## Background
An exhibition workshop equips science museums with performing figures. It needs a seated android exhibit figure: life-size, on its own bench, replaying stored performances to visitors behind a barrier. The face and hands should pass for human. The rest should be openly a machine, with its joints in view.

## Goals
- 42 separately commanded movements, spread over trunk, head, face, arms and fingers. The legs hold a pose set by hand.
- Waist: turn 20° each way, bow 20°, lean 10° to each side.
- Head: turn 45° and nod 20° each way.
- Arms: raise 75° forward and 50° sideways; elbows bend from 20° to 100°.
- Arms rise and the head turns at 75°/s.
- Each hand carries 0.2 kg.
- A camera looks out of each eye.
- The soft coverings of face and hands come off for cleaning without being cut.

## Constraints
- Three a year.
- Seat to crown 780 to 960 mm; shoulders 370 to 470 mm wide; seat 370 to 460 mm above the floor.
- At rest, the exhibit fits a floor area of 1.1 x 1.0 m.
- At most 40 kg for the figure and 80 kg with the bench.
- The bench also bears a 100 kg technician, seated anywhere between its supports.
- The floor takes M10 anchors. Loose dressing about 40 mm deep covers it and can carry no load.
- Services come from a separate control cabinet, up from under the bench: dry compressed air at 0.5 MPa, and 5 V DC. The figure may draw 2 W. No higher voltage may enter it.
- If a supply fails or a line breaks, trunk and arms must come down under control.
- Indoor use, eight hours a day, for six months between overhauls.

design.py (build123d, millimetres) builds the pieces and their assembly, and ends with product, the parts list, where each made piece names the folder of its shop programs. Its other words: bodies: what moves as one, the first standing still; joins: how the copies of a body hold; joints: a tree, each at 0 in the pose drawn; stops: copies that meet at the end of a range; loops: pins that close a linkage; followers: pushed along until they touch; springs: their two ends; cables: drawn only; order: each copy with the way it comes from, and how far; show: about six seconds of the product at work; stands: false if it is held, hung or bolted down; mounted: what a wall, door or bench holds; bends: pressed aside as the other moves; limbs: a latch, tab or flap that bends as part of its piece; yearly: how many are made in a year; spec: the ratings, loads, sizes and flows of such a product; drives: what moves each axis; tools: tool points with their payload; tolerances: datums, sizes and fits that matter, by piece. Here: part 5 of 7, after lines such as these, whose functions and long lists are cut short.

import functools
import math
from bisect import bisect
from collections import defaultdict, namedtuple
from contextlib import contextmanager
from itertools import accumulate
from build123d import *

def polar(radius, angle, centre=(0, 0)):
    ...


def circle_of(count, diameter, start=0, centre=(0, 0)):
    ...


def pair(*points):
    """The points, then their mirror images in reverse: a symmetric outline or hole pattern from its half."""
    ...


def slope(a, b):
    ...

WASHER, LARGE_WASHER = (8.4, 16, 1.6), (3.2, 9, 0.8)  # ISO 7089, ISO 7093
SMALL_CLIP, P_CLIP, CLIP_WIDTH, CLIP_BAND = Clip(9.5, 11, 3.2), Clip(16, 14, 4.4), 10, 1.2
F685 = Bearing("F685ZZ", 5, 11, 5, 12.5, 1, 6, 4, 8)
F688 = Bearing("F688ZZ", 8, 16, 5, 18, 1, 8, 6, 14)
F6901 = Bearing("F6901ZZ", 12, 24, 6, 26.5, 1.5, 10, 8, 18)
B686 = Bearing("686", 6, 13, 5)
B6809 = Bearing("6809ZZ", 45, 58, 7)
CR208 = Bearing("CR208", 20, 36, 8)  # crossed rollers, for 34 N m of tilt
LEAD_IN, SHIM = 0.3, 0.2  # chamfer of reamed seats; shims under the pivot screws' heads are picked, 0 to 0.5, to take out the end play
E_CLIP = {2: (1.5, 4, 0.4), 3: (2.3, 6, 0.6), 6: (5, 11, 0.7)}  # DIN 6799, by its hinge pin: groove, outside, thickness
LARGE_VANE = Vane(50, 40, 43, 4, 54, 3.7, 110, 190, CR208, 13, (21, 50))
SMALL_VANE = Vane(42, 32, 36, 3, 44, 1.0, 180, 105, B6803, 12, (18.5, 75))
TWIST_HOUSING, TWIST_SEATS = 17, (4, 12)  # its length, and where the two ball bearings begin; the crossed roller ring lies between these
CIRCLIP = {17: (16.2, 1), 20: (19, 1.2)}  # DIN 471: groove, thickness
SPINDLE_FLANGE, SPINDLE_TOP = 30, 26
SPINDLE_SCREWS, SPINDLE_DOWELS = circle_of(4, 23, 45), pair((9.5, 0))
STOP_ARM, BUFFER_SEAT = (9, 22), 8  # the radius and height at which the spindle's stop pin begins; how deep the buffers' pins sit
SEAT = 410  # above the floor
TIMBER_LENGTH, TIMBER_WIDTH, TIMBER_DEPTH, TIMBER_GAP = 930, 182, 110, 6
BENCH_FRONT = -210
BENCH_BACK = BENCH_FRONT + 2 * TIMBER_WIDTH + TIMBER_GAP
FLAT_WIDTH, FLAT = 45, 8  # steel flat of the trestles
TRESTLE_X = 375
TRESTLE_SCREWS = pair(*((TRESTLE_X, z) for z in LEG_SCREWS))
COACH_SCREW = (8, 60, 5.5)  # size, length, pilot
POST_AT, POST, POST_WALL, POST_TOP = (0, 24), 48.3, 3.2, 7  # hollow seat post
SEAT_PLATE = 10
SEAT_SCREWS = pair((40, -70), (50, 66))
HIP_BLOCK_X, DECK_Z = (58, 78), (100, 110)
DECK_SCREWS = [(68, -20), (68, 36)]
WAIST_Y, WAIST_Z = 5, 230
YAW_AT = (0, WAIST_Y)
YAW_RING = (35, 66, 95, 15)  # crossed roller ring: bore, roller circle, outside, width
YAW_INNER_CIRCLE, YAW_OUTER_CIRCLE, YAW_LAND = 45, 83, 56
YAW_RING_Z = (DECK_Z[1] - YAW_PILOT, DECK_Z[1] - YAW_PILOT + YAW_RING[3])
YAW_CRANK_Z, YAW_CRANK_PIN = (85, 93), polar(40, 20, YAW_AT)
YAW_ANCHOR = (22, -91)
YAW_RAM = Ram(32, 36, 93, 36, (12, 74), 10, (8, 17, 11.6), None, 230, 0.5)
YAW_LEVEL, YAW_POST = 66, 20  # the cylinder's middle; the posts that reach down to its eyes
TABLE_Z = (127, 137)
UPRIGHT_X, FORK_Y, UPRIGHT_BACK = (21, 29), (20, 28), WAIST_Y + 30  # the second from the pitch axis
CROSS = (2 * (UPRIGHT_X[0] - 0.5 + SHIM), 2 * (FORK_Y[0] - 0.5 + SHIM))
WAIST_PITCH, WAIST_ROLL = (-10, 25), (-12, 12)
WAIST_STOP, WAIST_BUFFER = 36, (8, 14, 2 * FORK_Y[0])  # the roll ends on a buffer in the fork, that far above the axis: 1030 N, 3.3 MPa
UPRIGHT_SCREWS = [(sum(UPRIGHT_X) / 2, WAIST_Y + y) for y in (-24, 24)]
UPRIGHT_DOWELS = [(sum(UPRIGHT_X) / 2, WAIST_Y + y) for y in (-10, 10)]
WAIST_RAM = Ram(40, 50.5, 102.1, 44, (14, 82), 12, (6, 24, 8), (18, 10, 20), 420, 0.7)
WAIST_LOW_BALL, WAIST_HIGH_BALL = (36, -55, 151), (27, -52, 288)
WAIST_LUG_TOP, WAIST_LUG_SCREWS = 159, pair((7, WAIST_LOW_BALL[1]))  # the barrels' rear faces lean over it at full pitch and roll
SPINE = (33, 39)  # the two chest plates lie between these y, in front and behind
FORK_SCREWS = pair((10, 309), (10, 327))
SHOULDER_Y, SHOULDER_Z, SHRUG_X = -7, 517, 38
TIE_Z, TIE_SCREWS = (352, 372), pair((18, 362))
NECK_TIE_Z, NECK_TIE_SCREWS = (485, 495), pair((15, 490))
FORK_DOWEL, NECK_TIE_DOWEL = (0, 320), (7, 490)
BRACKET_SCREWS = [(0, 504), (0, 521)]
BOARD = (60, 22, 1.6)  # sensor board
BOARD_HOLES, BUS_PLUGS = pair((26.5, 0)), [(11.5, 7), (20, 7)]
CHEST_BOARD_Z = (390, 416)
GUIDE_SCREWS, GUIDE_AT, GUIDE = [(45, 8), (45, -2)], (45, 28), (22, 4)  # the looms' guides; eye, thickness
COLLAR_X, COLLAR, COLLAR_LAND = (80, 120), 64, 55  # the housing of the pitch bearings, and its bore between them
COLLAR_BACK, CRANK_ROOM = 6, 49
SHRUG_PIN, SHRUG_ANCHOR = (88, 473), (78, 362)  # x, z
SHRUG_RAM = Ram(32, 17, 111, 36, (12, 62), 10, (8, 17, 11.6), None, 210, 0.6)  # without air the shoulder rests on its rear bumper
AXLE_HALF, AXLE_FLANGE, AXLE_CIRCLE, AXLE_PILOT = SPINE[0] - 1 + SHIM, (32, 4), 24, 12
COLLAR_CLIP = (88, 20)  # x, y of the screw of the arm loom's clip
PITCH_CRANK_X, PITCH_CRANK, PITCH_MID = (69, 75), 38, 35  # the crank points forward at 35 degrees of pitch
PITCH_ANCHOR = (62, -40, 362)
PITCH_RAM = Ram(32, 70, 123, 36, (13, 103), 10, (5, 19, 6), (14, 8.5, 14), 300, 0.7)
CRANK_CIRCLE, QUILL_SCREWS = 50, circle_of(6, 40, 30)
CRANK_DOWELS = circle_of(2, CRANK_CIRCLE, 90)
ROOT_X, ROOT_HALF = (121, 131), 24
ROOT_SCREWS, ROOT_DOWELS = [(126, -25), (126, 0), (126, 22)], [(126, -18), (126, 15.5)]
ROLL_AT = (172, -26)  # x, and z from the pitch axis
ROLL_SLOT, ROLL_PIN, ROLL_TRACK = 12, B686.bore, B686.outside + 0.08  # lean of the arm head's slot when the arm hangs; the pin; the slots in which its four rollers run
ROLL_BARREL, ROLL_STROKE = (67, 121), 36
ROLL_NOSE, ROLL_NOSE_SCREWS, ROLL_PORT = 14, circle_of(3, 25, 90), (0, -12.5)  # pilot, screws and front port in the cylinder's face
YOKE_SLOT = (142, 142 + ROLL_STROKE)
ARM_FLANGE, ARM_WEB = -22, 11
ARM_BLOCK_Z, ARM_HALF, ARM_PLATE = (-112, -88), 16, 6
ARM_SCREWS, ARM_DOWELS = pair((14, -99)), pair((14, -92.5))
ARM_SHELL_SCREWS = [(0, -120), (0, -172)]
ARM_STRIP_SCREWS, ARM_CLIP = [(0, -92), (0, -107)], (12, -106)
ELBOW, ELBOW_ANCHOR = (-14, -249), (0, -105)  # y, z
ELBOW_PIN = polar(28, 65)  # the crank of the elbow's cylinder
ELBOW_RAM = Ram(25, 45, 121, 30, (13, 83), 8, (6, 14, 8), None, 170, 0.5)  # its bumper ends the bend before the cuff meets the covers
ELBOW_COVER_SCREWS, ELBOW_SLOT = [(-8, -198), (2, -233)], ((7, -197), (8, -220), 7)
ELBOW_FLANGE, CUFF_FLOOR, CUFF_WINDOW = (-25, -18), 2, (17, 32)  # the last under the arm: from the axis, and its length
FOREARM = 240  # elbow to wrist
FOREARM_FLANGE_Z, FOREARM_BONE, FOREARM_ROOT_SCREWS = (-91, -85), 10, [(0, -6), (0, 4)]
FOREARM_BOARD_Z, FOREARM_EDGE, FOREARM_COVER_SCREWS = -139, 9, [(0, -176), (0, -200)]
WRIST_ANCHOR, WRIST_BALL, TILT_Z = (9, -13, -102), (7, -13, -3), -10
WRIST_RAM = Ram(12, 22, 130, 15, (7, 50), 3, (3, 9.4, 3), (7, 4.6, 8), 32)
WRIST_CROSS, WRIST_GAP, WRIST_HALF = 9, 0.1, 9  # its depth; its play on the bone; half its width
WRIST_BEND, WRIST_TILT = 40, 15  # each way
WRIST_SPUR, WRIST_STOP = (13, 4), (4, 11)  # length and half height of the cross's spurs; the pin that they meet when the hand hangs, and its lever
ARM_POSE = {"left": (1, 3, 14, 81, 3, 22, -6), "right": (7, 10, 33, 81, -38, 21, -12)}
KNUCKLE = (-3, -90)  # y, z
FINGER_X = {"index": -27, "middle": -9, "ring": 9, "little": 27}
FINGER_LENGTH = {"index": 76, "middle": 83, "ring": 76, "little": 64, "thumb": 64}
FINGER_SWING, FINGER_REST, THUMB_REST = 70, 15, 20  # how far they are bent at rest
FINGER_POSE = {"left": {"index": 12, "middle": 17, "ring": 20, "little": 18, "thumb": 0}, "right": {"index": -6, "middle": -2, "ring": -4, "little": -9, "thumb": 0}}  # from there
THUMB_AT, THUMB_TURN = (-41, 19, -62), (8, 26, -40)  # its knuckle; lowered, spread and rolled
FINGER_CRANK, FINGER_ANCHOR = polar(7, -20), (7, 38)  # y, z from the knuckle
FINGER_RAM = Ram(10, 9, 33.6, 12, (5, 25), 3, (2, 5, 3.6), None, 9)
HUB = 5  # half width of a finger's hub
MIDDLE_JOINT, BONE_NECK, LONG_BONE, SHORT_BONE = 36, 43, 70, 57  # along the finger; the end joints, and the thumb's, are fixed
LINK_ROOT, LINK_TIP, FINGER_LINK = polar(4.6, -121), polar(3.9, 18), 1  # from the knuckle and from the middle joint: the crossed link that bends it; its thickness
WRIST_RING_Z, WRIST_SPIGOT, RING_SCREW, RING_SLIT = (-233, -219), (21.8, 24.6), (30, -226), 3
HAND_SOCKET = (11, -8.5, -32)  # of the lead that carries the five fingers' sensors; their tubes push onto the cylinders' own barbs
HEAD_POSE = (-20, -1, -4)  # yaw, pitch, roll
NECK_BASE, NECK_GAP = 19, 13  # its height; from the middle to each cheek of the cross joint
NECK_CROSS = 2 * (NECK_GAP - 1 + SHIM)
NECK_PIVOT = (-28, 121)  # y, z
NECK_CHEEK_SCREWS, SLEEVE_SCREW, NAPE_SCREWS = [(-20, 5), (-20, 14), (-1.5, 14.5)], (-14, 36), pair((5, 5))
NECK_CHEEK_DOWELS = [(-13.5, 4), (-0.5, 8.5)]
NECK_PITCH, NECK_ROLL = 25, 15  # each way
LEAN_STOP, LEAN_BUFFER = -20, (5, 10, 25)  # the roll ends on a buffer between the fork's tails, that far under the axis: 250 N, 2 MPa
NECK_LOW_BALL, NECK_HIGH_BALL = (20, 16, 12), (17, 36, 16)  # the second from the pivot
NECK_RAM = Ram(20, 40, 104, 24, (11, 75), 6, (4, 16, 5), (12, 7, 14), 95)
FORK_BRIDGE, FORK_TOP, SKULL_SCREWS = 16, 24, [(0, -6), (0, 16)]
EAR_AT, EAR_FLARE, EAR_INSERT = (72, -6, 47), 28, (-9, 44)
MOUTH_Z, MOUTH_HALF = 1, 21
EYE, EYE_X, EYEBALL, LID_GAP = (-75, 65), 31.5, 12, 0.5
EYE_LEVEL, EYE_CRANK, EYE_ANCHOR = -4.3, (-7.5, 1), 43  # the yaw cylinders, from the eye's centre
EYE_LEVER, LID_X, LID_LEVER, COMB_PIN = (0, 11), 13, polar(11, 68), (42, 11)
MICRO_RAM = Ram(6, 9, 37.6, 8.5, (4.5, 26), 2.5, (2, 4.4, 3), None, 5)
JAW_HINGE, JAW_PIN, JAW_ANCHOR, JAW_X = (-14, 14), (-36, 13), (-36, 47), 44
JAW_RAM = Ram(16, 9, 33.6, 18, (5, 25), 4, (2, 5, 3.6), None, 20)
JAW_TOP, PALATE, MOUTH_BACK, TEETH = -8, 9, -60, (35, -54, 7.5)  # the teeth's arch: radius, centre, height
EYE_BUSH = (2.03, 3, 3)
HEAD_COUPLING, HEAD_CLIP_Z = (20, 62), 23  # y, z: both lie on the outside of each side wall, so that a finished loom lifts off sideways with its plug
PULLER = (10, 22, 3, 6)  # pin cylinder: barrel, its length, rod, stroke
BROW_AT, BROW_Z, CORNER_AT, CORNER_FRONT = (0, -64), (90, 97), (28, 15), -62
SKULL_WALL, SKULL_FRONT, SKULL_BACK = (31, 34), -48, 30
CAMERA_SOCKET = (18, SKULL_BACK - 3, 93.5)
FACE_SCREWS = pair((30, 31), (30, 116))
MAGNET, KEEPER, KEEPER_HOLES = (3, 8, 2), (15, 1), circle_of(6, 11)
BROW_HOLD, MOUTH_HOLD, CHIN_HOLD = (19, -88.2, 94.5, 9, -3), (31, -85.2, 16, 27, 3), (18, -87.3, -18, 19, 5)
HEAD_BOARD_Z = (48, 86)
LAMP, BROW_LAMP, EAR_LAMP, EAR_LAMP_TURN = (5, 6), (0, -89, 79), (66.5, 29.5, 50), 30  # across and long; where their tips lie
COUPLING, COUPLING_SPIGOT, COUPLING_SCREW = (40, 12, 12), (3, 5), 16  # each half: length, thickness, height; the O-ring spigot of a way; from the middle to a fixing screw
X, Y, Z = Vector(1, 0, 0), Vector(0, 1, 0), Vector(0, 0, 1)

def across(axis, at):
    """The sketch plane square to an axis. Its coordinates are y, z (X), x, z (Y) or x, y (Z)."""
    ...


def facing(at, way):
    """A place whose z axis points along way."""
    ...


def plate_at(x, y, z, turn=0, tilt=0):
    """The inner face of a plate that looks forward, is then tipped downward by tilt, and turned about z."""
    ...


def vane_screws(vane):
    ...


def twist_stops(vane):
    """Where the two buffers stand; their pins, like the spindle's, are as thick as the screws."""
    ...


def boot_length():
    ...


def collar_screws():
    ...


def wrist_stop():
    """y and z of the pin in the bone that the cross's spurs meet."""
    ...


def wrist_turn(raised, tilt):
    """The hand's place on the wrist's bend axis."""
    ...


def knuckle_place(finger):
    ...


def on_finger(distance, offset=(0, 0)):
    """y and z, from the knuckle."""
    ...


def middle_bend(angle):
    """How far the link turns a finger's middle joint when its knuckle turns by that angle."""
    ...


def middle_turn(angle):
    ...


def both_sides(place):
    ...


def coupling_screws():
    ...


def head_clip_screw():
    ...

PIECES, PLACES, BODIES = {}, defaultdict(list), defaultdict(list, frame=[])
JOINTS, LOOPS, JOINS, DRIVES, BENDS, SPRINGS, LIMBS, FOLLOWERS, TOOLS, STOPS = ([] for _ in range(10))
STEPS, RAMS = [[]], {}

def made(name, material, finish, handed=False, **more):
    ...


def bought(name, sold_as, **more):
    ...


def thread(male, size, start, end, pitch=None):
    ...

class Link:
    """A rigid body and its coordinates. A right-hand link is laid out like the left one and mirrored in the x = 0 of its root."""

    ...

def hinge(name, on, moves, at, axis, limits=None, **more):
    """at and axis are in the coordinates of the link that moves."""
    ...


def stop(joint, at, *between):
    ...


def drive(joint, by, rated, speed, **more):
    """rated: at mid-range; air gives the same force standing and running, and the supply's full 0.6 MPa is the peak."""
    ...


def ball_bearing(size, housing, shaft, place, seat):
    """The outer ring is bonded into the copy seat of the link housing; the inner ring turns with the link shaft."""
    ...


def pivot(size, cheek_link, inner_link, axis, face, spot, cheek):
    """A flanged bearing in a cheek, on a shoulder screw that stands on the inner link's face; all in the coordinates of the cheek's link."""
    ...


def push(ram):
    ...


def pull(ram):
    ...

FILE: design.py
def cylinder(title, kind, ram, base, anchor, load, pin, axis, way, travel=20, turn=1):
    """An air cylinder from a point of the link base to a point of the link load; axis is that of its eyes, in base's coordinates."""
    tip = load.seen_from(base, pin)
    along = (tip - Vector(anchor)).normalized()
    out = (tip - Vector(anchor)).length - ram.closed
    pose = Plane(anchor, x_dir=(axis - along * axis.dot(along)) * turn, z_dir=along).location
    barrel, piston = base.child(f"{title} barrel", pose), base.child(f"{title} rod", pose * Pos(0, 0, ram.closed + out))
    sold = f"air cylinder {ram.bore} x {ram.stroke} with {'ball' if ram.ball else 'pin'} eyes and potentiometer, {push(ram):.0f} N at 5 bar"
    names = [barrel.copy(bought(f"{kind} cylinder barrel", sold, material="aluminium", finish="aluminium", grams=round(0.65 * ram.grams, 1))),
             piston.copy(bought(f"{kind} cylinder rod", sold, material="stainless steel", finish="chrome", grams=round(0.3 * ram.grams, 1)))]
    if ram.ball:
        ball = bought(f"{kind} cylinder ball", sold, material="bearing steel", finish="ground steel")
        names += [base.copy(ball, Plane(anchor, x_dir=axis).location), load.copy(ball, Plane(pin, x_dir=axis).location)]
        JOINTS.append({"name": f"{title} anchor", "type": "ball", "on": base.body, "moves": barrel.body, "at": list(base.point(anchor)), "axis": list(barrel.way(Z)),
                       "range": {"tilt": [-23, 23], "lean": [-23, 23], "turn": [-10, 10]}})  # its hoses keep it from spinning
        LOOPS.append({"between": [piston.body, load.body], "at": list(load.point(pin)), "type": "ball"})
    else:
        hinge(f"{title} anchor", base, barrel, (0, 0, 0), X)
        LOOPS.append({"between": [piston.body, load.body], "at": list(load.point(pin)), "axis": list(base.way(axis))})
    JOINTS.append({"name": f"{title} stroke", "type": "slide", "on": barrel.body, "moves": piston.body, "at": list(piston.point(0, 0, 0)), "axis": list(barrel.way(Z)),
                   "range": [round(-out, 2), round(ram.stroke - out, 2)]})
    base.step(names, way, travel)
    RAMS[title] = (barrel, ram)
    return names[:2]


def end_bumpers(title, by):
    """A cylinder's piston meets its end caps at both ends of its stroke."""
    stroke = next(joint for joint in JOINTS if joint["name"] == f"{title} stroke")
    for end in stroke["range"]:
        stop(stroke["name"], end, *reversed(by))


def twist(title, kind, vane, base, load, place, angle, limits, speed):
    """A vane actuator that stands on place in the link base, with its housing and spindle; the link load is turned by angle against it."""
    fixed, turning = base.child(base.body, place), base.child(load.body, place * Rot(0, 0, angle + 90))
    sold = f"pneumatic vane rotary actuator {vane.outside} mm, {vane.swing} deg, {vane.torque} N m at 5 bar, with keyed shaft and potentiometer"
    by = [fixed.copy(bought(f"{kind} vane case", sold, material="aluminium", finish="aluminium", grams=0.8 * vane.grams)),
          turning.copy(bought(f"{kind} vane shaft", sold, material="steel", finish="ground steel", grams=0.2 * vane.grams), even=("Y", 0))]
    fixed.step(by, Z, 30)
    on_top, size, top = Pos(0, 0, vane.length), vane.bearing, vane.length + TWIST_HOUSING
    with fixed.aside(f"{title} spindle", Z, 40):
        housing = fixed.put(f"{kind} twist housing", Z, on_top)
        low, high = (vane.length + z for z in TWIST_SEATS)
        places = [facing((0, 0, low + size.width), -Z), Pos(0, 0, high)]
        inner = [ball_bearing(size, fixed, load, at, housing) for at in places[: 1 if size is CR208 else 2]]
        spindle = turning.put(f"{kind} twist spindle", Z, on_top, ("Y", 0), 30)
        JOINS.extend([ring_copy, spindle, "glue"] for ring_copy in inner)
        circlip = bought(f"Circlip {size.bore}", "shaft circlip DIN 471 {0} x {2}, groove {1}".format(size.bore, *CIRCLIP[size.bore]), material="spring steel", finish="blackened steel", flexible=True)
        turning.put(circlip, -Z, Pos(0, 0, low - CIRCLIP[size.bore][1]), travel=10)
        turning.locate(3, "+Z", vane.length + SPINDLE_TOP, [spot[::-1] for spot in SPINDLE_DOWELS], spindle)
        buffers = []
        for spot in twist_stops(vane):
            post = fixed.dowel(vane.screw, 2 * BUFFER_SEAT, "+Z", top - BUFFER_SEAT, spot, housing)
            buffers.append(fixed.buffer((vane.screw, 2 * vane.screw, BUFFER_SEAT), "+Z", top, spot))
            JOINS.append([buffers[-1], post, "glue"])
    fixed.screws("Cap", vane.screw, 60 if vane is LARGE_VANE else 50, "+Z", vane.length + vane.seat, vane_screws(vane))
    stop_arm = turning.dowel(vane.screw, 4 * vane.screw, "+X", STOP_ARM[0], (0, vane.length + STOP_ARM[1]), spindle)
    for limit, buffer in zip(limits, buffers):
        if abs(limit) == vane.stops[1]:
            stop(title, limit - angle, stop_arm, buffer)
    hinge(title, fixed, turning, (0, 0, vane.length), Z, (limits[0] - angle, limits[1] - angle))
    drive(title, by, vane.torque, speed)


ALU, ALU_SHEET, STEEL, NYLON = "aluminium 6061-T6", "aluminium 5052-H32", "mild steel S235", "PA12"
SATIN, POLISHED, DARK, SILVER, SKIN = "aluminium", "chrome", "#2b2d31 paint", "#b9bcc0 paint", "#e6d3bd plastic"
frame = Link("frame", Pos(0, 0, SEAT))
for name in ("Large twist housing", "Small twist housing"):
    made(name, ALU, SATIN)
for name in ("Large twist spindle", "Small twist spindle"):
    made(name, "stainless steel 303", "stainless steel")

# ---- Bench ----
for name in ("Front timber", "Rear timber"):
    made(name, "oak", "#8a6652 paint")  # a stain and sealer
for name in ("Bench leg", "Bench bearer", "Bench sole"):
    made(name, STEEL, "black paint")
bought("Coach screw", "round-head coach screw 8 x 60", material="stainless steel", finish="blackened steel",
       threads=[thread(True, COACH_SCREW[0], (0, 0, -12), (0, 0, -COACH_SCREW[1]), -3.6)])
for side in frame.sides():
    with side.aside(f"{side.hand} trestle", X):  # MIG welded
        sole = side.put("Bench sole", Z, Pos(TRESTLE_X, 0, -SEAT))
        legs = [side.put("Bench leg", Y * sign, Pos(TRESTLE_X, y + sign * FLAT / 2, 0)) for y, sign in ((BENCH_FRONT, -1), (BENCH_BACK, 1))]
        bearer = side.put("Bench bearer", Z, Pos(TRESTLE_X, 0, -TIMBER_DEPTH - FLAT))
        JOINS += [[leg, rail, "weld"] for leg in legs for rail in (sole, bearer)]
frame.put("Front timber")
frame.put("Rear timber")
frame.fit("Coach screw", "Y", BENCH_FRONT - FLAT, TRESTLE_SCREWS, -1, 70)
frame.fit("Coach screw", "Y", BENCH_BACK + FLAT, TRESTLE_SCREWS, 1, 70)

# ---- Pelvis and waist yaw ----
for name in ("Seat plate", "Seat post"):
    made(name, STEEL, "black paint")
for name in ("Hip block", "Pelvis deck", "Yaw crank", "Turntable", "Waist upright"):
    made(name, ALU, SATIN)
for name in ("Yaw post", "Waist lug", "Waist fork", "Waist cross"):
    made(name, "aluminium 7075-T6", SATIN)
for name in ("Post bush", "Loom bush"):
    made(name, NYLON, "black plastic")
bought("Washer", "ISO7089 M8")
with frame.aside("seat", Z):
    JOINS.append([frame.put("Seat plate"), post := frame.put("Seat post", -Z, travel=20), "weld"])
    for z, way in ((POST_TOP, Z), (-TIMBER_DEPTH, -Z)):
        JOINS.append([frame.put("Post bush", way, facing((*POST_AT, z), way), travel=20), post, "glue"])
frame.fit("Coach screw", "Z", SEAT_PLATE, SEAT_SCREWS, 1, 70)
hip_blocks = [side.put("Hip block", even=("X", sum(HIP_BLOCK_X) / 2)) for side in frame.sides()]
waist, waist_cross, chest = (frame.child(body) for body in ("waist", "waist cross", "chest"))
yaw_ring = "bolted crossed roller bearing 35 x 95 x 15, static 22.3 kN"
bought("Yaw bearing outer ring", yaw_ring, material="bearing steel", finish="ground steel", grams=371)
bought("Yaw bearing inner ring", yaw_ring, material="bearing steel", finish="ground steel", grams=249,
       threads=[thread(False, 4, (*spot, YAW_RING[3]), (*spot, 0)) for spot in circle_of(8, YAW_INNER_CIRCLE)])
with frame.aside("deck", Z):
    frame.put("Pelvis deck")
    frame.step([link.copy(f"Yaw bearing {ring_name} ring", Pos(*YAW_AT, YAW_RING_Z[0])) for link, ring_name in ((frame, "outer"), (waist, "inner"))], Z, 30)
    frame.screws("Cap", 4, 20, "+Z", YAW_RING_Z[1] - 4.5, circle_of(8, YAW_OUTER_CIRCLE, 0, YAW_AT))
    waist.put("Yaw crank", -Z)
    waist.screws("Cap", 4, 25, "-Z", YAW_CRANK_Z[0] + 7, circle_of(4, YAW_INNER_CIRCLE, 0, YAW_AT))
    frame.put("Yaw post", -Z, Pos(*YAW_ANCHOR, YAW_LEVEL + 6))
    frame.fit("Washer", "Z", DECK_Z[1], [YAW_ANCHOR], 1, 30)
    frame.screws("Cap", 8, 20, "+Z", DECK_Z[1] + WASHER[2], [YAW_ANCHOR])
    by = cylinder("waist yaw", "Yaw", YAW_RAM, frame, (*YAW_ANCHOR, YAW_LEVEL), waist, (*YAW_CRANK_PIN, YAW_LEVEL), Z, -Z, 40, -1)
    for link, spot in ((frame, YAW_ANCHOR), (waist, YAW_CRANK_PIN)):
        link.shoulder_screw(8, 12, "-Z", YAW_LEVEL + 6, spot)
frame.fit("Washer", "Z", DECK_Z[1], pair(*DECK_SCREWS), 1, 30)
frame.screws("Cap", 8, 110, "+Z", DECK_Z[1] + WASHER[2], pair(*DECK_SCREWS))
hinge("waist yaw", frame, waist, (*YAW_AT, DECK_Z[1]), Z, (-25, 25))
drive("waist yaw", by, 0.035 * pull(YAW_RAM), 40)

# ---- Waist pitch and roll: two cylinders, together for pitch and against each other for roll ----
with waist.aside("turntable", Z):
    JOINS.append([table := waist.put("Turntable"), waist.put("Loom bush", Z, Pos(*YAW_AT, 0), travel=60), "glue"])
    waist.locate(3, "+Z", TABLE_Z[1], pair(*UPRIGHT_DOWELS), table)
    uprights = [side.put("Waist upright", even=("X", sum(UPRIGHT_X) / 2)) for side in waist.sides()]
    waist.screws("Cap", 5, 16, "-Z", TABLE_Z[0] + 5, pair(*UPRIGHT_SCREWS))
    waist.put("Waist lug")
    waist.screws("Cap", 5, 25, "+Z", WAIST_LUG_TOP - 6, WAIST_LUG_SCREWS)
waist.screws("Cap", 4, 20, "+Z", TABLE_Z[1], circle_of(4, YAW_INNER_CIRCLE, 45, YAW_AT))
with chest.aside("waist fork", Z):
    fork = chest.put("Waist fork")
    roll_buffer = chest.buffer(WAIST_BUFFER, "+Y", WAIST_Y - WAIST_BUFFER[2] / 2, (0, WAIST_Z + WAIST_STOP), X)
    chest.dowel(WAIST_BUFFER[0], 2 * FORK_Y[1] - 1, "+Y", WAIST_Y - FORK_Y[1] + 0.5, (0, WAIST_Z + WAIST_STOP), fork)
    horns = waist_cross.put("Waist cross", -Z, Pos(0, WAIST_Y, WAIST_Z), travel=60)
    for axis, face in (("-Y", WAIST_Y - CROSS[1] / 2), ("+Y", WAIST_Y + CROSS[1] / 2)):
        pivot(F6901, chest, waist_cross, axis, face, (0, WAIST_Z), fork)
for side, upright in zip(waist.sides(), uprights):
    pivot(F6901, side, waist_cross, "+X", CROSS[0] / 2, (WAIST_Y, WAIST_Z), upright)
for roll in WAIST_ROLL:
    stop("waist roll", roll, roll_buffer, horns)
hinge("waist pitch", waist, waist_cross, (0, WAIST_Y, WAIST_Z), X, WAIST_PITCH)
hinge("waist roll", waist_cross, chest, (0, WAIST_Y, WAIST_Z), Y, WAIST_ROLL)
bought("Rod boot", "rod boot 12 x 37, seven folds, wall 0.4, closed length 6", material="rubber NBR", finish="#26303c rubber")
for low, high, joint, partner, arm in zip(waist.sides(), chest.sides(), ("waist pitch", "waist roll"), ("waist roll", "waist pitch"), (0.061, 0.032)):
    with low.aside(f"{low.hand} waist cylinder", X, 60):
        by = cylinder(f"{low.hand} waist", "Waist", WAIST_RAM, low, WAIST_LOW_BALL, high, WAIST_HIGH_BALL, X, X)
        barrel = RAMS[f"{low.hand} waist"][0]
        boot = barrel.put("Rod boot", Z, Pos(0, 0, WAIST_RAM.barrel[1]), travel=70)
        SPRINGS.append({"copy": boot, "from": [barrel.body, list(barrel.point(0, 0, WAIST_RAM.barrel[1]))],
                        "to": [high.body, list(barrel.point(0, 0, WAIST_RAM.barrel[1] + boot_length()))]})  # a bellows that folds up and carries nothing
        BENDS.append([boot, by[1]])
    end_bumpers(f"{low.hand} waist", by)  # without air the trunk rests on these
    for link, (x, *spot) in ((low, WAIST_LOW_BALL), (high, WAIST_HIGH_BALL)):
        link.screws("Cap", 6, 30, "+X", x + WAIST_RAM.ball[2] / 2, [spot])
    drive(joint, by, 2 * arm * pull(WAIST_RAM), 40, **{"with": partner})

# ---- Chest frame ----
made("Sensor board", "FR4", "green plastic")
BOARDS = []


def fit_board(link, place, kind, size, length, gap=3):
    seat = link.child(link.body, place)
    if gap:
        seat.spacers(2.2, 4, gap, "+Z", 0, BOARD_HOLES)
    BOARDS.append(board := seat.child(link.body, Pos(0, 0, gap)))
    board.put("Sensor board", travel=12)
    board.screws(kind, size, length, "+Z", BOARD[2], BOARD_HOLES)


for name in ("Chest front plate", "Chest rear plate", "Chest tie", "Neck tie", "Sternum bracket"):
    made(name, ALU, SATIN)
chest.put("Chest front plate", -Y)
chest.locate(4, "-Y", -SPINE[0], [FORK_DOWEL], fork)
chest.screws("Cap", 5, 16, "-Y", -SPINE[1], FORK_SCREWS)
made("Loom guide", NYLON, "black plastic")
with chest.aside("chest tie", Y, 120):
    chest.put("Chest tie")
    for side in chest.sides():
        side.put("Loom guide", Z, Pos(0, 0, TIE_Z[1]), ("X", GUIDE_AT[0]), 10)
        side.screws("Button", 3, 10, "+Z", TIE_Z[1] + GUIDE[1], GUIDE_SCREWS)
neck_tie = chest.put("Neck tie", Y)
chest.locate(4, "-Y", -SPINE[0], [NECK_TIE_DOWEL], neck_tie)
chest.screws("Cap", 5, 16, "-Y", -SPINE[1], TIE_SCREWS + NECK_TIE_SCREWS)
for z in CHEST_BOARD_Z:
    fit_board(chest, plate_at(0, -SPINE[1], z), "Cap", 2, 10)
chest.put("Sternum bracket", -Y)
chest.screws("Cap", 4, 14, "-Y", -SPINE[1] - 8, BRACKET_SCREWS)
chest.put("Chest rear plate", Y)
chest.locate(4, "+Y", SPINE[0], [FORK_DOWEL], fork)
chest.locate(4, "+Y", SPINE[0], [NECK_TIE_DOWEL], neck_tie)
chest.screws("Cap", 5, 16, "+Y", SPINE[1], FORK_SCREWS + TIE_SCREWS + NECK_TIE_SCREWS)

# ---- Shoulders and arms ----
for name in ("Collar back", "Pitch crank", "Arm block", "Arm plate", "Elbow cuff", "Forearm flange", "Forearm bone"):
    made(name, ALU, SATIN)
for name in ("Shoulder quill", "Yoke root", "Yoke plate", "Arm head", "Elbow block", "Wrist cross"):
    made(name, "aluminium 7075-T6", SATIN)
made("Collar housing", ALU, DARK)
made("Collar plate", NYLON, SILVER, handed=True)
made("Arm shell", ALU_SHEET, POLISHED)
made("Arm strip", ALU_SHEET, SATIN)
made("Elbow cover", NYLON, SILVER, handed=True)
made("Shrug axle", "stainless steel 303", "stainless steel")
bought("Nut M3", "ISO4032 M3")
bought("Nut M6", "ISO4035 M6")
for name, clip, grams in (("Small loom clip", SMALL_CLIP, 0.8), ("Loom clip", P_CLIP, 1.1)):
    bought(name, f"nylon P-clip {clip.bundle} mm, {CLIP_WIDTH} wide, hole {clip.hole}, black", material="PA6", finish="black plastic", grams=grams, flexible=True)
roll_cylinder = "air cylinder 32 x 36, face-mounted, axial ports, with potentiometer, 363 N pull at 5 bar"
bought("Roll cylinder barrel", roll_cylinder, material="aluminium", finish="aluminium", grams=85, threads=[thread(False, 3, (*spot, 0), (*spot, -5.2)) for spot in ROLL_NOSE_SCREWS])
bought("Roll cylinder rod", roll_cylinder, material="stainless steel", finish="chrome", grams=65)
ARMS = {}


def fit_clip(link, piece, place, screw=("Button", 4, 8)):
    seat = link.child(link.body, place)
    seat.put(piece, even=("Y", 0), travel=15)
    seat.screws(*screw, "+Z", 2 * CLIP_BAND, [(0, 0)])


def fit_shoulder(side, collar, yoke, arm, pitch, roll):
    hand, slide = side.hand, yoke.child(f"{side.hand} roll rod")
    crank, pin_x = yoke.child(yoke.body, Rot(PITCH_MID, 0, 0)), ROLL_AT[0] - ROLL_AT[1] * math.tan(math.radians(ROLL_SLOT - roll))
    with collar.aside(f"{hand} shoulder", X):
        housing = collar.put("Collar housing", even=("Y", 0))
        seats = (facing((COLLAR_X[0] + B6809.width, 0, 0), -X), facing((COLLAR_X[1] - B6809.width, 0, 0), X))
        inner = [ball_bearing(B6809, collar, yoke, at, housing) for at in seats]
        quill = yoke.put("Shoulder quill", -X, Plane((PITCH_CRANK_X[1], 0, 0), x_dir=Y, z_dir=X).location)
        JOINS.extend([ring_copy, quill, "glue"] for ring_copy in inner)
        crank.put("Pitch crank", -X, even=("X", sum(PITCH_CRANK_X) / 2))
        yoke.locate(3, "-X", PITCH_CRANK_X[1], CRANK_DOWELS, quill)
        yoke.screws("Button", 3, 10, "-X", PITCH_CRANK_X[0], circle_of(6, CRANK_CIRCLE))
        with yoke.aside(f"{hand} yoke root", X):
            root = yoke.put("Yoke root", even=("Y", 0))
            by = [yoke.copy("Roll cylinder barrel", Plane((COLLAR_X[1], 0, 0), x_dir=Y, z_dir=X).location), slide.copy("Roll cylinder rod", Plane((pin_x, 0, 0), x_dir=Y, z_dir=X).location)]
            yoke.step(by, -X, 90)
            yoke.screws("Cap", 3, 12, "+X", ROOT_X[1] - 3.5, ROLL_NOSE_SCREWS)
        yoke.screws("Cap", 3, 14, "+X", ROOT_X[1] - 3.5, QUILL_SCREWS)
        head = arm.put("Arm head", X, even=("Y", 0))
        for axis, sign in (("-Y", -1), ("+Y", 1)):
            plate = yoke.put("Yoke plate", Y * sign, Pos(0, sign * (ROOT_HALF + F688.cheek / 2) - F688.cheek / 2, 0), ("Y", F688.cheek / 2))
            yoke.locate(3, axis, sign * ROOT_HALF, ROOT_DOWELS, root)
            yoke.screws("Button", 4, 14, axis, sign * (ROOT_HALF + F688.cheek), ROOT_SCREWS)
            pivot(F688, yoke, arm, axis, sign * (ROOT_HALF - 1 + SHIM), ROLL_AT, plate)
            for track, y in (("lever", 5), ("guide", 25)):  # a roller in the arm head's slot, and one in the yoke plate's
                slide.fit(bought("Track roller", f"BEARING {B686.code}"), "Y", sign * y, [(pin_x, 0)], sign, 30)
                if track == "lever":
                    slide.spacers(6.1, 8, 15, axis, sign * (y + B686.width), [(pin_x, 0)], 25)
        slide.pin(ROLL_PIN, 60, "-Y", -30, (pin_x, 0), Z)
        with collar.aside(f"{hand} collar back", Y):
            collar.put("Collar back", even=("Y", (COLLAR + COLLAR_BACK) / 2))
            collar.put("Shrug axle", -Y, Plane((SHRUG_X, -AXLE_HALF - SHOULDER_Y, 0), x_dir=X, z_dir=Y).location)
            collar.screws("Cap", 4, 10, "-Y", COLLAR / 2 - AXLE_FLANGE[1], circle_of(4, AXLE_CIRCLE, 45, (SHRUG_X, 0)))
        collar.screws("Button", 4, 14, "+Y", COLLAR / 2 + COLLAR_BACK, collar_screws())
        eye_y, lift, reach = SHOULDER_Y + COLLAR / 2 - 6, (SHRUG_PIN[0], SHRUG_PIN[1] - SHOULDER_Z), PITCH_RAM.ball[2] / 2
        lifter = cylinder(f"{hand} shrug", "Shrug", SHRUG_RAM, side, (SHRUG_ANCHOR[0], eye_y, SHRUG_ANCHOR[1]), collar, (lift[0], eye_y - SHOULDER_Y, lift[1]), Y, -Z, 60)
        collar.shoulder_screw(8, 12, "-Y", COLLAR / 2, lift)
        collar.fit("Nut M6", "Y", COLLAR / 2 + COLLAR_BACK, [lift], 1, 8)
        fit_clip(collar, "Loom clip", Plane((COLLAR_CLIP[0], -COLLAR_CLIP[1], -COLLAR / 2), x_dir=-Y, z_dir=-Z).location)
        pusher = cylinder(f"{hand} pitch", "Pitch", PITCH_RAM, side, PITCH_ANCHOR, crank, (PITCH_CRANK_X[0] - reach, -PITCH_CRANK, 0), X, -Y, 60)
        crank.screws("Cap", 5, 20, "-X", PITCH_CRANK_X[0] - 2 * reach, [(-PITCH_CRANK, 0)])
    for axis, sign, plate in (("-Y", -1, "Chest front plate-1"), ("+Y", 1, "Chest rear plate-1")):
        pivot(F688, side, collar, axis, sign * AXLE_HALF, (SHRUG_X, SHOULDER_Z), plate)
    hinge(f"{hand} shrug", side, collar, (SHRUG_X, 0, 0), -Y, (0, 15))
    hinge(f"{hand} shoulder pitch", collar, yoke, (sum(COLLAR_X) / 2, 0, 0), -X, (-15 - pitch, 85 - pitch))
    hinge(f"{hand} shoulder roll", yoke, arm, (0, 0, 0), -Y, (-roll, 60 - roll))
    JOINTS.append({"name": f"{hand} roll stroke", "type": "slide", "on": yoke.body, "moves": slide.body, "at": list(yoke.point(pin_x, 0, 0)), "axis": list(yoke.way(X)),
                   "range": [round(YOKE_SLOT[0] - pin_x, 2), round(YOKE_SLOT[0] + ROLL_STROKE - pin_x, 2)]})
    LOOPS.append({"between": [arm.body, slide.body], "type": "slot", "at": list(yoke.point(pin_x, 0, 0)), "axis": list(yoke.way(Y)),
                  "along": list(arm.way(across("Y", 0).from_local_coords(polar(1, 90 - ROLL_SLOT))))})
    drive(f"{hand} shoulder roll", by, 10.4, 90)

    side.shoulder_screw(8, 12, "+Y", eye_y - 6, SHRUG_ANCHOR)
    side.screws("Cap", 5, 25, "+X", PITCH_ANCHOR[0] + reach, [PITCH_ANCHOR[1:]])
    drive(f"{hand} shrug", lifter, 0.059 * pull(SHRUG_RAM), 45)
    drive(f"{hand} shoulder pitch", pusher, PITCH_CRANK / 1000 * push(PITCH_RAM), 90, **{"with": f"{hand} shrug"})
    return head


def fit_upper_arm(arm, upper, elbow, turn, bend):
    hand = arm.hand
    twist(f"{hand} arm twist", "Large", LARGE_VANE, arm, upper, Pos(0, 0, ARM_FLANGE) * Rot(0, 0, 90) * Rot(0, 180, 0), turn, (-45, 45), 120)
    block = upper.put("Arm block", -Z)
    upper.screws("Cap", 3, 30, "-Z", ARM_BLOCK_Z[0], SPINDLE_SCREWS)
    fit_clip(upper, "Loom clip", Plane((-ARM_CLIP[0], 19, ARM_CLIP[1]), x_dir=-X, z_dir=Y).location)
    by = cylinder(f"{hand} elbow", "Elbow", ELBOW_RAM, upper, (0, *ELBOW_ANCHOR), elbow, (0, *ELBOW_PIN), X, -Z, 40, -1)
    upper.dowel(6, 32, "+X", -ARM_HALF, ELBOW_ANCHOR, block)
    elbow.dowel(6, 28, "+X", -14, ELBOW_PIN, elbow.put("Elbow block", -Z))
    for axis, sign in (("-X", -1), ("+X", 1)):
        plate = upper.put("Arm plate", X * sign, Pos(sign * (ARM_HALF + ARM_PLATE / 2) - ARM_PLATE / 2, 0, 0), ("X", ARM_PLATE / 2), 30)
        face = sign * (ARM_HALF + ARM_PLATE)
        upper.locate(4, axis, sign * ARM_HALF, ARM_DOWELS, block)
        upper.screws("Button", 4, 14, axis, face, ARM_SCREWS)
        pivot(F688, upper, elbow, axis, sign * (ARM_HALF - 1 + SHIM), ELBOW, plate)
        upper.plate("Arm shell", (face + 5 * sign, 0, 0, 90 * sign), ARM_SHELL_SCREWS, 5, 12, travel=20)
    for half in Link(upper.body, upper.place()).sides():
        half.put("Elbow cover", X, travel=25)
        half.screws("Button", 3, 10, "+X", ARM_HALF + ARM_PLATE + 5, ELBOW_COVER_SCREWS)
    upper.plate("Arm strip", (0, -24, 0), ARM_STRIP_SCREWS, 5, 12, travel=20)
    hinge(f"{hand} elbow", upper, elbow, (0, 0, 0), -X, (15 - bend, 115 - bend))
    drive(f"{hand} elbow", by, 0.0278 * push(ELBOW_RAM), 120)

def fit_forearm(elbow, forearm, wrist, turn, raised):
    elbow.put("Elbow cuff", -Z, travel=60)
    twist(f"{elbow.hand} forearm twist", "Small", SMALL_VANE, elbow, forearm, Pos(0, 0, ELBOW_FLANGE[0] - CUFF_FLOOR) * Rot(180, 0, 0), turn, (-75, 75), 150)
    with forearm.aside(f"{elbow.hand} forearm", -Z):
        bone = forearm.put("Forearm bone")
        forearm.put("Forearm flange")
        forearm.screws("Cap", 3, 8, "+Z", FOREARM_FLANGE_Z[1] - 3.5, FOREARM_ROOT_SCREWS)
    forearm.screws("Cap", 3, 12, "-Z", FOREARM_FLANGE_Z[0], SPINDLE_SCREWS)
    stop_pin = forearm.dowel(WRIST_STOP[0], 2 * WRIST_HALF, "+X", -WRIST_HALF, wrist_stop(), bone)
    stop(f"{elbow.hand} wrist bend", -WRIST_BEND - raised, wrist.put("Wrist cross", -Z), stop_pin)  # upward, the cylinders reach their own bumpers
    wrist.shoulder_screw(4, 15, "+X" if wrist.side > 0 else "-X", -wrist.side * (FOREARM_BONE / 2 + WRIST_GAP), (0, 0))  # with this, the rods' bolt and its lines out, the hand comes off, and then the cover


for side in chest.sides():
    pitch, roll, turn, bend, roll_over, raised, tilt = ARM_POSE[side.hand]
    collar = side.child(f"{side.hand} collar", Pos(0, SHOULDER_Y, SHOULDER_Z))
    yoke = collar.child(f"{side.hand} yoke", Rot(-pitch, 0, 0))
    arm = yoke.child(f"{side.hand} arm head", Pos(ROLL_AT[0], 0, ROLL_AT[1]) * Rot(0, -roll, 0))
    upper = arm.child(f"{side.hand} upper arm", Rot(0, 0, -turn))
    elbow = upper.child(f"{side.hand} elbow", Pos(0, *ELBOW) * Rot(-bend, 0, 0))
    forearm = elbow.child(f"{side.hand} forearm", Rot(0, 0, -roll_over))
    wrist = forearm.child(f"{side.hand} wrist cross", Pos(0, 0, -FOREARM) * Rot(-raised, 0, 0))
    palm = wrist.child(f"{side.hand} hand", wrist_turn(0, tilt))
    arm_head = fit_shoulder(side, collar, yoke, arm, pitch, roll)
    fit_upper_arm(arm, upper, elbow, turn, bend)
    fit_forearm(elbow, forearm, wrist, roll_over, raised)
    hinge(f"{side.hand} wrist bend", forearm, wrist, (0, 0, 0), -X, (-WRIST_BEND - raised, WRIST_BEND - raised))
    hinge(f"{side.hand} wrist tilt", wrist, palm, (0, 0, TILT_Z), Y, (-WRIST_TILT - tilt, WRIST_TILT - tilt))
    ARMS[side.hand] = (collar, yoke, arm, arm_head, upper, elbow, forearm, wrist, palm)

# ---- Hands ----
for name in ("Finger root bone", "Long finger bone", "Short finger bone", "Thumb bone"):
    made(name, NYLON, "white plastic")
made("Finger link", "stainless steel 304", "stainless steel")
for name in ("Lead socket", "Lead plug"):
    bought(name, "keyed wire-to-wire connector, 7 poles at 1.25 mm, friction lock, 1 A", material="PA6", finish="white plastic", grams=0.3)
made("Palm", NYLON, "white plastic", handed=True)
made("Hand skin", "silicone", SKIN, handed=True)
made("Forearm cover", NYLON, "#e6dccd paint")
made("Wrist ring", NYLON, DARK)


def finger_range(hand, finger):
    rest = (THUMB_REST if finger == "thumb" else FINGER_REST) + FINGER_POSE[hand][finger]
    return [-rest, FINGER_SWING - rest]


def follow(skin, corners, link, at, joint, bone, limits):
    """The part of a skin that lies over a bone is pushed along by it. It stretches and bends all along, and has no hinge"""
    LIMBS.append({"name": (limb := f"{joint} skin"), "of": skin, "box": corners, "at": list(link.point(0, *at)), "axis": list(link.way(X) * link.side), "range": list(limits)})
    FOLLOWERS.append({"joint": limb, "between": [limb, bone], "pushed": True})


def fit_lead_plug(link, place, held_on, way):
    """The socket is stuck to the frame with foam tape."""
    link.step([socket := link.copy("Lead socket", place), link.copy("Lead plug", place)], way, 12)
    JOINS.append([socket, held_on, "glue"])


def fit_phalanges(knuckle, link, finger, palm_copy):
    """The link from the palm, the bone that it bends, and over them the root bone."""
    joint = on_finger(MIDDLE_JOINT)
    tip = link.child(f"{link.body} tip", middle_turn(middle_bend(FINGER_POSE[link.hand][finger])))
    _, *pin = tip.seen_from(knuckle, (0, *on_finger(MIDDLE_JOINT, LINK_TIP)))
    strap = knuckle.child(f"{link.body} link", Pos(0, *LINK_ROOT) * Rot(slope(LINK_ROOT, pin), 0, 0))
    with tip.aside(tip.body, -Z, 30):
        bone = tip.put("Short finger bone" if finger == "little" else "Long finger bone")
        strap_copy = strap.put("Finger link", -Y, travel=15)
        tip.dowel(2, 4, "+X", -2, on_finger(MIDDLE_JOINT, LINK_TIP), bone)
    knuckle.dowel(2, 4, "+X", -2, LINK_ROOT, palm_copy, 5)
    root = link.put("Finger root bone", (0, -0.5, -1), travel=25)
    link.dowel(2, 8, "+X", -4, joint, root)
    hinge(tip.body, link, tip, (0, *joint), X)
    hinge(strap.body, knuckle, strap, (0, 0, 0), X)
    LOOPS.append({"between": [strap.body, tip.body], "at": list(knuckle.point(0, *pin)), "axis": list(knuckle.way(X))})
    return root, bone, strap_copy


def fit_hand(palm):
    """Gives the bones in each of the glove's fingers, the one at the knuckle first."""
    hand, bones, edge = palm.hand, {}, FINGER_X["little"] + HUB
    with palm.aside(f"{hand} hand", -Z):
        frame_copy = palm.put("Palm")
        JOINS.append([*palm.spacers(3.2, 5, 6, "+X", -3, [WRIST_BALL[1:]]), frame_copy, "glue"])  # takes the wrist bolt's pull off the nylon
        for finger in FINGER_LENGTH:
            knuckle = palm.child(palm.body, knuckle_place(finger))
            link = knuckle.child(f"{hand} {finger}", Rot(FINGER_POSE[hand][finger], 0, 0))
            if finger == "thumb":
                with link.aside(link.body, Y, 60):
                    bones[finger] = [link.put("Thumb bone")]
                    by = cylinder(link.body, "Finger", FINGER_RAM, knuckle, (0, *FINGER_ANCHOR), link, (0, *FINGER_CRANK), X, Z, turn=-1)
                    link.pin(2, 2 * HUB, "+X", HUB, FINGER_CRANK, Y)
            else:
                by = cylinder(link.body, "Finger", FINGER_RAM, knuckle, (0, *FINGER_ANCHOR), link, (0, *FINGER_CRANK), X, (0, 1, -1), 22, -1)
                bones[finger] = fit_phalanges(knuckle, link, finger, frame_copy)
                link.pin(2, 2 * HUB, "+X", HUB, FINGER_CRANK, -Z, 13)
            hinge(link.body, palm, link, (0, 0, 0), X, finger_range(hand, finger))
            drive(link.body, by, 0.007 * pull(FINGER_RAM), 150)
        knuckle.dowel(2, 16, "-X", 8, (0, 0), frame_copy)
        knuckle.dowel(2, 10, "-X", 5, FINGER_ANCHOR, frame_copy)
        palm.pin(2, 2 * edge + 6, "+X", edge + 3, KNUCKLE, -Z)
        palm.pin(2, 2 * edge, "+X", edge, (KNUCKLE[0] + FINGER_ANCHOR[0], KNUCKLE[1] + FINGER_ANCHOR[1]), -Y)
        fit_lead_plug(palm, Pos(HAND_SOCKET), frame_copy, Y)
    palm.dowel(3, 16, "+Y", -8, (0, TILT_Z), frame_copy)
    for sign in (1, -1):
        stop(f"{hand} wrist tilt", sign * WRIST_TILT - ARM_POSE[hand][-1], frame_copy, BODIES[f"{hand} wrist cross"][0])
    return bones


for hand, (*_, forearm, wrist, palm) in ARMS.items():
    pair_of_rams = [cylinder(f"{hand} wrist {edge}", "Wrist", WRIST_RAM, forearm, (sign * WRIST_ANCHOR[0], *WRIST_ANCHOR[1:]), palm, (sign * WRIST_BALL[0], *WRIST_BALL[1:]), X, -Y)
                    for edge, sign in (("outer", 1), ("inner", -1))]
    reach = WRIST_RAM.ball[2] / 2
    forearm.screws("Button", 3, 30, "+X", WRIST_ANCHOR[0] + reach, [WRIST_ANCHOR[1:]])
    forearm.fit("Nut M3", "X", -WRIST_ANCHOR[0] - reach, [WRIST_ANCHOR[1:]], -1, 8)
    fit_board(forearm, plate_at(0, FOREARM_EDGE, FOREARM_BOARD_Z, 180) * Rot(0, 0, 90), "Cap", 2, 10)
    cover_copy = forearm.put("Forearm cover", -Z, travel=200)
    forearm.screws("Cap", 3, 14, "+Y", FOREARM_EDGE + 6, FOREARM_COVER_SCREWS)
    JOINS.append([forearm.put("Wrist ring", -Z, travel=40), cover_copy, "snap"])
    bones = fit_hand(palm)
    palm.screws("Button", 3, 25, "-X", -WRIST_BALL[0] - reach, [WRIST_BALL[1:]], 26)
    palm.fit("Nut M3", "X", WRIST_BALL[0] + reach, [WRIST_BALL[1:]], 1, 6)
    drive(f"{hand} wrist bend", pair_of_rams[0], 2 * 0.013 * pull(WRIST_RAM), 150, **{"with": f"{hand} wrist tilt"})
    drive(f"{hand} wrist tilt", pair_of_rams[1], 2 * 0.0065 * pull(WRIST_RAM), 150, **{"with": f"{hand} wrist bend"})
    skin = palm.copy("Hand skin")
    STEPS[-1].append({"put": [skin], "along": f"Palm {hand}-1"})  # rolled on like a glove, and its bead tucked into the groove with the ring sprung open
    forearm.screws("Tapping", 2.2, 13, "+X" if palm.side > 0 else "-X", 5 * palm.side, [RING_SCREW])
    TOOLS.append({"on": f"Palm {hand}-1", "at": list(palm.point(0, -8.5, -70)), "payload_kg": 0.2})
    for finger, (root, *beyond) in bones.items():
        knuckle, joint, limits, x = palm.child(palm.body, knuckle_place(finger)), f"{hand} {finger}", finger_range(hand, finger), FINGER_X.get(finger)
        left, right = sorted(palm.side * edge for edge in ((x - 9, x + 9) if beyond else (-90, THUMB_AT[0] + 9)))
        corners = [[left, -30, -190], [right, 90, KNUCKLE[1]]] if beyond else [[left, 12, -140], [right, 70, THUMB_AT[2]]]
        follow(skin, corners, knuckle, (0, 0), joint, root, limits)

# ---- Neck ----
made("Neck base", ALU, SATIN)
for name in ("Neck cheek", "Head fork"):
    made(name, ALU, DARK)
made("Neck cross", "aluminium 7075-T6", SATIN)
made("Neck sleeve", NYLON, DARK)
made("Throat plate", NYLON, "#d5cfc4 paint")
made("Nape plate", NYLON, SILVER)
yaw, nod, lean = HEAD_POSE
neck_foot = Pos(0, SHOULDER_Y, NECK_TIE_Z[1]) * Rot(0, 0, 180)
neck = chest.child("neck", Pos(0, SHOULDER_Y, NECK_TIE_Z[1] + LARGE_VANE.length + SPINDLE_TOP) * Rot(0, 0, yaw))
neck_cross = neck.child("neck cross", Pos(0, *NECK_PIVOT) * Rot(nod, 0, 0))
head = neck_cross.child("head", Rot(0, lean, 0))
twist("neck yaw", "Large", LARGE_VANE, chest, neck, neck_foot, yaw, (-50, 50), 120)
neck_base = neck.put("Neck base")
neck.screws("Cap", 3, 16, "+Z", 10, SPINDLE_SCREWS)
neck_rams, cheeks = [], []
for low, high in zip(neck.sides(), head.sides()):
    cheeks.append(low.put("Neck cheek", X, Pos(NECK_GAP, 0, 0), ("X", F685.cheek / 2), 30))
    low.locate(3, "+X", NECK_GAP, NECK_CHEEK_DOWELS, neck_base)
    low.screws("Button", 3, 12, "+X", NECK_GAP + F685.cheek, NECK_CHEEK_SCREWS)
    neck_rams.append(cylinder(f"{low.hand} neck", "Neck", NECK_RAM, low, NECK_LOW_BALL, high, NECK_HIGH_BALL, X, X, turn=-1))
    low.screws("Cap", 4, 25, "+X", NECK_LOW_BALL[0] + NECK_RAM.ball[2] / 2, [NECK_LOW_BALL[1:]])
PIECES["Neck cylinder barrel"]["finish"], PIECES["Neck cylinder rod"]["finish"] = "black paint", "blackened steel"  # nitrided rods, dark in the gap under the skull
sleeve = neck.put("Neck sleeve", travel=170)
with head.aside("head fork", (0, -1, 0.3)):
    fork = head.put("Head fork")
    horns = neck_cross.put("Neck cross", -Z, travel=40)
    lean_buffer = head.buffer(LEAN_BUFFER, "+Y", -LEAN_BUFFER[2] / 2, (0, LEAN_STOP), -Z)
    head.dowel(LEAN_BUFFER[0], 32, "+Y", -16, (0, LEAN_STOP), fork)
    for axis, face in (("-Y", -NECK_CROSS / 2), ("+Y", NECK_CROSS / 2)):
        pivot(F685, head, neck_cross, axis, face, (0, 0), fork)
for low, high, cheek in zip(neck.sides(), head.sides(), cheeks):
    low.screws("Cap", 3, 10, "+X", NECK_GAP + F685.cheek + 6, [SLEEVE_SCREW])
    pivot(F685, low, neck_cross, "+X", NECK_CROSS / 2, NECK_PIVOT, cheek)
    high.screws("Cap", 4, 22, "+X", NECK_HIGH_BALL[0] + NECK_RAM.ball[2] / 2, [NECK_HIGH_BALL[1:]])
JOINS.append([neck.put("Throat plate", -Y), sleeve, "glue"])
neck.put("Nape plate", Y)
neck.screws("Cap", 3, 12, "+Y", 30, NAPE_SCREWS, 50)
hinge("neck pitch", neck, neck_cross, (0, 0, 0), X, (-NECK_PITCH - nod, NECK_PITCH - nod))
hinge("neck roll", neck_cross, head, (0, 0, 0), Y, (-NECK_ROLL - lean, NECK_ROLL - lean))
for sign, hand, by in zip((1, -1), ARMS, neck_rams):  # without air the head rests on these
    end_bumpers(f"{hand} neck", by)
    stop("neck roll", sign * NECK_ROLL - lean, lean_buffer, horns)
drive("neck pitch", neck_rams[0], 2 * 0.036 * pull(NECK_RAM), 90, **{"with": "neck roll"})
drive("neck roll", neck_rams[1], 2 * 0.017 * pull(NECK_RAM), 90, **{"with": "neck pitch"})

# ---- Head ----
for name in ("Skull frame", "Eye cradle", "Jaw", "Brow anchor", "Face shell"):
    made(name, NYLON, "#55585e plastic" if name == "Skull frame" else "white plastic")
made("Mouth anchor", NYLON, "white plastic", handed=True)
made("Eyeball", "resin", "white plastic")
made("Teeth", "resin", "white plastic")
made("Skull rim", NYLON, "#a3a9b2 paint")
bought("Eye bush", "sintered bronze bush 2 x 3 x 3, oiled", material="sintered bronze", finish="bronze")
bought("Lid pin", "hardened and ground shaft 2 g6 x 36 with a clip groove in its middle", material="hardened steel, 55 HRC", finish="ground steel")
made("Eyelid", "resin", SKIN, handed=True)
made("Face skin", "silicone", SKIN)
made("Skull shell", NYLON, "#a3a9b2 paint")  # silver paint, as sintered nylon takes no plating
made("Temple plate", NYLON, "#4a5160 paint", handed=True)
for colour, finish in (("Blue", "#4a6cff plastic"), ("Amber", "#ffb347 plastic")):
    bought(f"{colour} lamp", f"{colour.lower()} LED indicator 5 mm with resistor and two leads, 5 V 10 mA", material="acrylic", finish=finish, grams=0.3)
made("Skull dome", "resin", "clear")
made("Ear insert", NYLON, "black plastic")
bought("Eye camera", "miniature USB camera module 11 mm, 5 V 0.4 W, domed lens", material="glass", finish="black plastic", grams=1)
for name in ("Coupling socket", "Coupling plug"):
    bought(name, "keyed, latching multi-tube air coupling, 10 ways at 5 mm with O-rings, barbs for 1.8 mm tube, 7 bar", material="acetal (POM)", finish="black plastic", grams=8)
pin_cylinder = "pin air cylinder 8 x 6 with position sensor, 22 N pull at 5 bar"
bought("Pin cylinder barrel", pin_cylinder, material="brass", finish="nickel", grams=7)
bought("Pin cylinder rod", pin_cylinder, material="stainless steel", finish="chrome", grams=2)
bought("Ring magnet", "neodymium ring magnet 8 x 3 x 2, N45, nickel-plated, 8 N on steel", material="neodymium magnet", finish="nickel", grams=0.7)
made("Skin keeper", "stainless steel 430", "stainless steel")
MAGNETS = []


def fit_magnets(link, carrier, *places):
    for place in places:
        seat = link.child(link.body, plate_at(*place))
        MAGNETS.append((seat, magnet := seat.put("Ring magnet", Z, Pos(0, 0, -MAGNET[2]), travel=8)))
        JOINS.append([magnet, carrier, "glue"])


def fit_anchor(link, piece, travel, *places):
    with link.aside(f"{link.body} anchor", -Y, travel):
        fit_magnets(link, anchor := link.put(piece), *places)
    return anchor


def puller(title, link, place, anchor, way):
    """A pin cylinder that draws an anchor of the face skin."""
    moving = link.child(title)
    by = [link.copy("Pin cylinder barrel", place), moving.copy("Pin cylinder rod", place)]
    link.step(by, way, 40)
    JOINS.extend([[by[0], skull, "glue"], [fit_anchor(moving, anchor, 30, MOUTH_HOLD) if way == -Y else anchor, by[1], "glue"]])
    JOINTS.append({"name": title, "type": "slide", "on": link.body, "moves": title, "at": list(link.place(place).position), "axis": list(-Plane(link.place(place)).z_dir), "range": [0, PULLER[3]]})
    drive(title, by, 21, 30)


skull = head.put("Skull frame")
head.fit(bought("Large washer", "large washer ISO7093 M3, 9 x 0.8", material="mild steel", finish="zinc steel"), "Z", FORK_TOP + 4, SKULL_SCREWS, 1, 10)
head.screws("Cap", 3, 10, "+Z", FORK_TOP + 4 + LARGE_WASHER[2], SKULL_SCREWS)
sockets = head.child("head", Pos(0, *EYE))
cradle = sockets.child("eye cradle")
with cradle.aside("eyes", -Y, 90):
    cradle_copy = cradle.put("Eye cradle")
    for side in cradle.sides():
        for seat in (("X", 4.4 - EYE_BUSH[2], [(0, 0)]), ("Z", EYE_LEVEL - EYE_BUSH[2] / 2, [(EYE_X, 0)])):
            JOINS.append([*side.fit("Eye bush", *seat, 1, 6), cradle_copy, "glue"])
    for side in cradle.sides():
        eye = side.child(f"{side.hand} eye", Pos(EYE_X, 0, 0))
        anchor = (EYE_X + EYE_CRANK[0], EYE_ANCHOR)
        by = cylinder(eye.body, "Micro", MICRO_RAM, side, (*anchor, EYE_LEVEL), eye, (*EYE_CRANK, EYE_LEVEL), Z, -Y, 30)
        side.dowel(2, 10, "-Z", -0.5, anchor, cradle_copy)
        ball = eye.put("Eyeball", -Y, travel=30)
        eye.dowel(2, 10, "-Z", -1.5, (0, 0), ball)
        eye.dowel(2, 6, "-Z", -1.5, EYE_CRANK, ball)
        JOINS.append([eye.put("Eye camera", -Y, Rot(90, 0, 0), travel=10), ball, "glue"])
        hinge(f"{side.hand} eye yaw", cradle, eye, (0, 0, 0), Z, (-30, 30))
        drive(f"{side.hand} eye yaw", by, 0.0075 * pull(MICRO_RAM), 300)
    by = cylinder("eye pitch", "Micro", MICRO_RAM, sockets, (0, *COMB_PIN), cradle, (0, *EYE_LEVER), X, Z, turn=-1)
    cradle.dowel(2, 8, "+X", -4, EYE_LEVER, cradle_copy)
hinge("eye pitch", head, cradle, (0, 0, 0), X, (-20, 20))
drive("eye pitch", by, 0.011 * pull(MICRO_RAM), 300)
for side in sockets.sides():
    lid = side.child(f"{side.hand} eyelid")
    with lid.aside(lid.body, -Y, 70):
        lid_copy = lid.put("Eyelid")
        by = cylinder(lid.body, "Micro", MICRO_RAM, side, (LID_X, *COMB_PIN), lid, (LID_X, *LID_LEVER), X, Z, turn=-1)
        lid.dowel(2, 8, "-X", LID_X + 4, LID_LEVER, lid_copy)
    JOINTS.append({"name": lid.body, "type": "hinge", "on": "head", "moves": lid.body, "at": list(lid.point(LID_X, 0, 0)), "axis": list(head.way(X)), "range": [0, 45]})
    drive(lid.body, by, 0.011 * pull(MICRO_RAM), 400)
lid_pin = sockets.put("Lid pin", X, facing((0, 0, 0), X), travel=70)
JOINS.append([sockets.put("E-clip 1.5", -Y, Plane((-E_CLIP[2][2] / 2, 0, 0), x_dir=-Y, z_dir=X).location, travel=8), lid_pin, "snap"])
sockets.pin(2, 36, "+X", 18, COMB_PIN, Y, 70)
puller("brow", head, facing((*BROW_AT, BROW_Z[0] + 15), -Z), brow := fit_anchor(head.child("brow"), "Brow anchor", 120, *both_sides(BROW_HOLD)), Z)
for side in head.sides():
    puller(f"{side.hand} mouth corner", side, facing((CORNER_AT[0], CORNER_FRONT, CORNER_AT[1]), -Y), "Mouth anchor", -Y)
JOINS.append([head.put("Teeth", -Y, Pos(0, 0, PALATE) * Rot(0, 180, 0), travel=30), skull, "glue"])
jaw = head.child("jaw")
with jaw.aside("jaw", -Z, 60):
    fit_magnets(jaw, jaw_copy := jaw.put("Jaw"), *both_sides(CHIN_HOLD))
    by = cylinder("jaw", "Jaw", JAW_RAM, head, (JAW_X, *JAW_ANCHOR), jaw, (JAW_X, *JAW_PIN), X, Z, turn=-1)
    jaw.pin(2, 9, "+X", JAW_X + 4.5, JAW_PIN, Z)
    JOINS.append([jaw.put("Teeth", Z, Pos(0, 1.5, JAW_TOP - 0.5), travel=15), jaw_copy, "glue"])
head.pin(2, JAW_X + 5 - SKULL_WALL[0], "+X", JAW_X + 5, JAW_ANCHOR, -Z)
for side in head.sides():
    side.pin(3, JAW_X + 5 - SKULL_WALL[0], "+X", JAW_X + 5, JAW_HINGE, -Z)
    seat = side.child("head", Plane((SKULL_WALL[1], *HEAD_COUPLING), x_dir=-Y, z_dir=Z).location)
    seat.step([seat.copy("Coupling socket"), seat.copy("Coupling plug")], Y, 40)
    side.screws("Tapping", 2.9, 19, "+X", SKULL_WALL[1] + COUPLING[1], coupling_screws())
    fit_clip(side, "Small loom clip", Plane((SKULL_WALL[1], *head_clip_screw()), x_dir=Y, z_dir=X).location, ("Tapping", 2.9, 9.5))
    fit_lead_plug(side, Plane(CAMERA_SOCKET, x_dir=Z, z_dir=X).location, skull, -Y)
hinge("jaw", head, jaw, (0, *JAW_HINGE), X, (0, 15))  # as in a person, it has less room with the head bowed: the controller keeps nod and jaw to 25 degrees together
drive("jaw", by, 0.0217 * push(JAW_RAM), 100)
with head.aside("face shell", -Y, 120):
    JOINS.append([face_shell := head.put("Face shell"), head.put("Amber lamp", -Y, facing(BROW_LAMP, -Y), travel=10), "glue"])
head.screws("Tapping", 2.9, 9.5, "-Y", SKULL_FRONT - 9, FACE_SCREWS, 50)
with head.aside("face skin", -Y, 120):  # each keeper goes with its magnet, and takes along the skin in which it is potted
    face, keepers = head.put("Face skin"), [seat.put("Skin keeper", -Z, travel=25) for seat, _ in MAGNETS]
JOINS.append([face, face_shell, "snap"])  # on three studs; the ear inserts and the skull rim hold its edge. It peels off with its keepers, and bares the shell's screws
JOINS.extend([keeper, magnet, "magnet"] for keeper, (_, magnet) in zip(keepers, MAGNETS))
follow(face, [[-70, -120, -60], [70, 0, MOUTH_Z]], head, JAW_HINGE, "jaw", jaw_copy, (0, 15))
for side in head.sides():
    side.put("Ear insert", X, facing((62, *EAR_INSERT), X), travel=30)
    side.screws("Tapping", 2.9, 9.5, "+X", 65, [EAR_INSERT])
for z in HEAD_BOARD_Z:
    fit_board(head, plate_at(0, SKULL_BACK + 3, z, 180), "Tapping", 2.2, 6.5, 0)
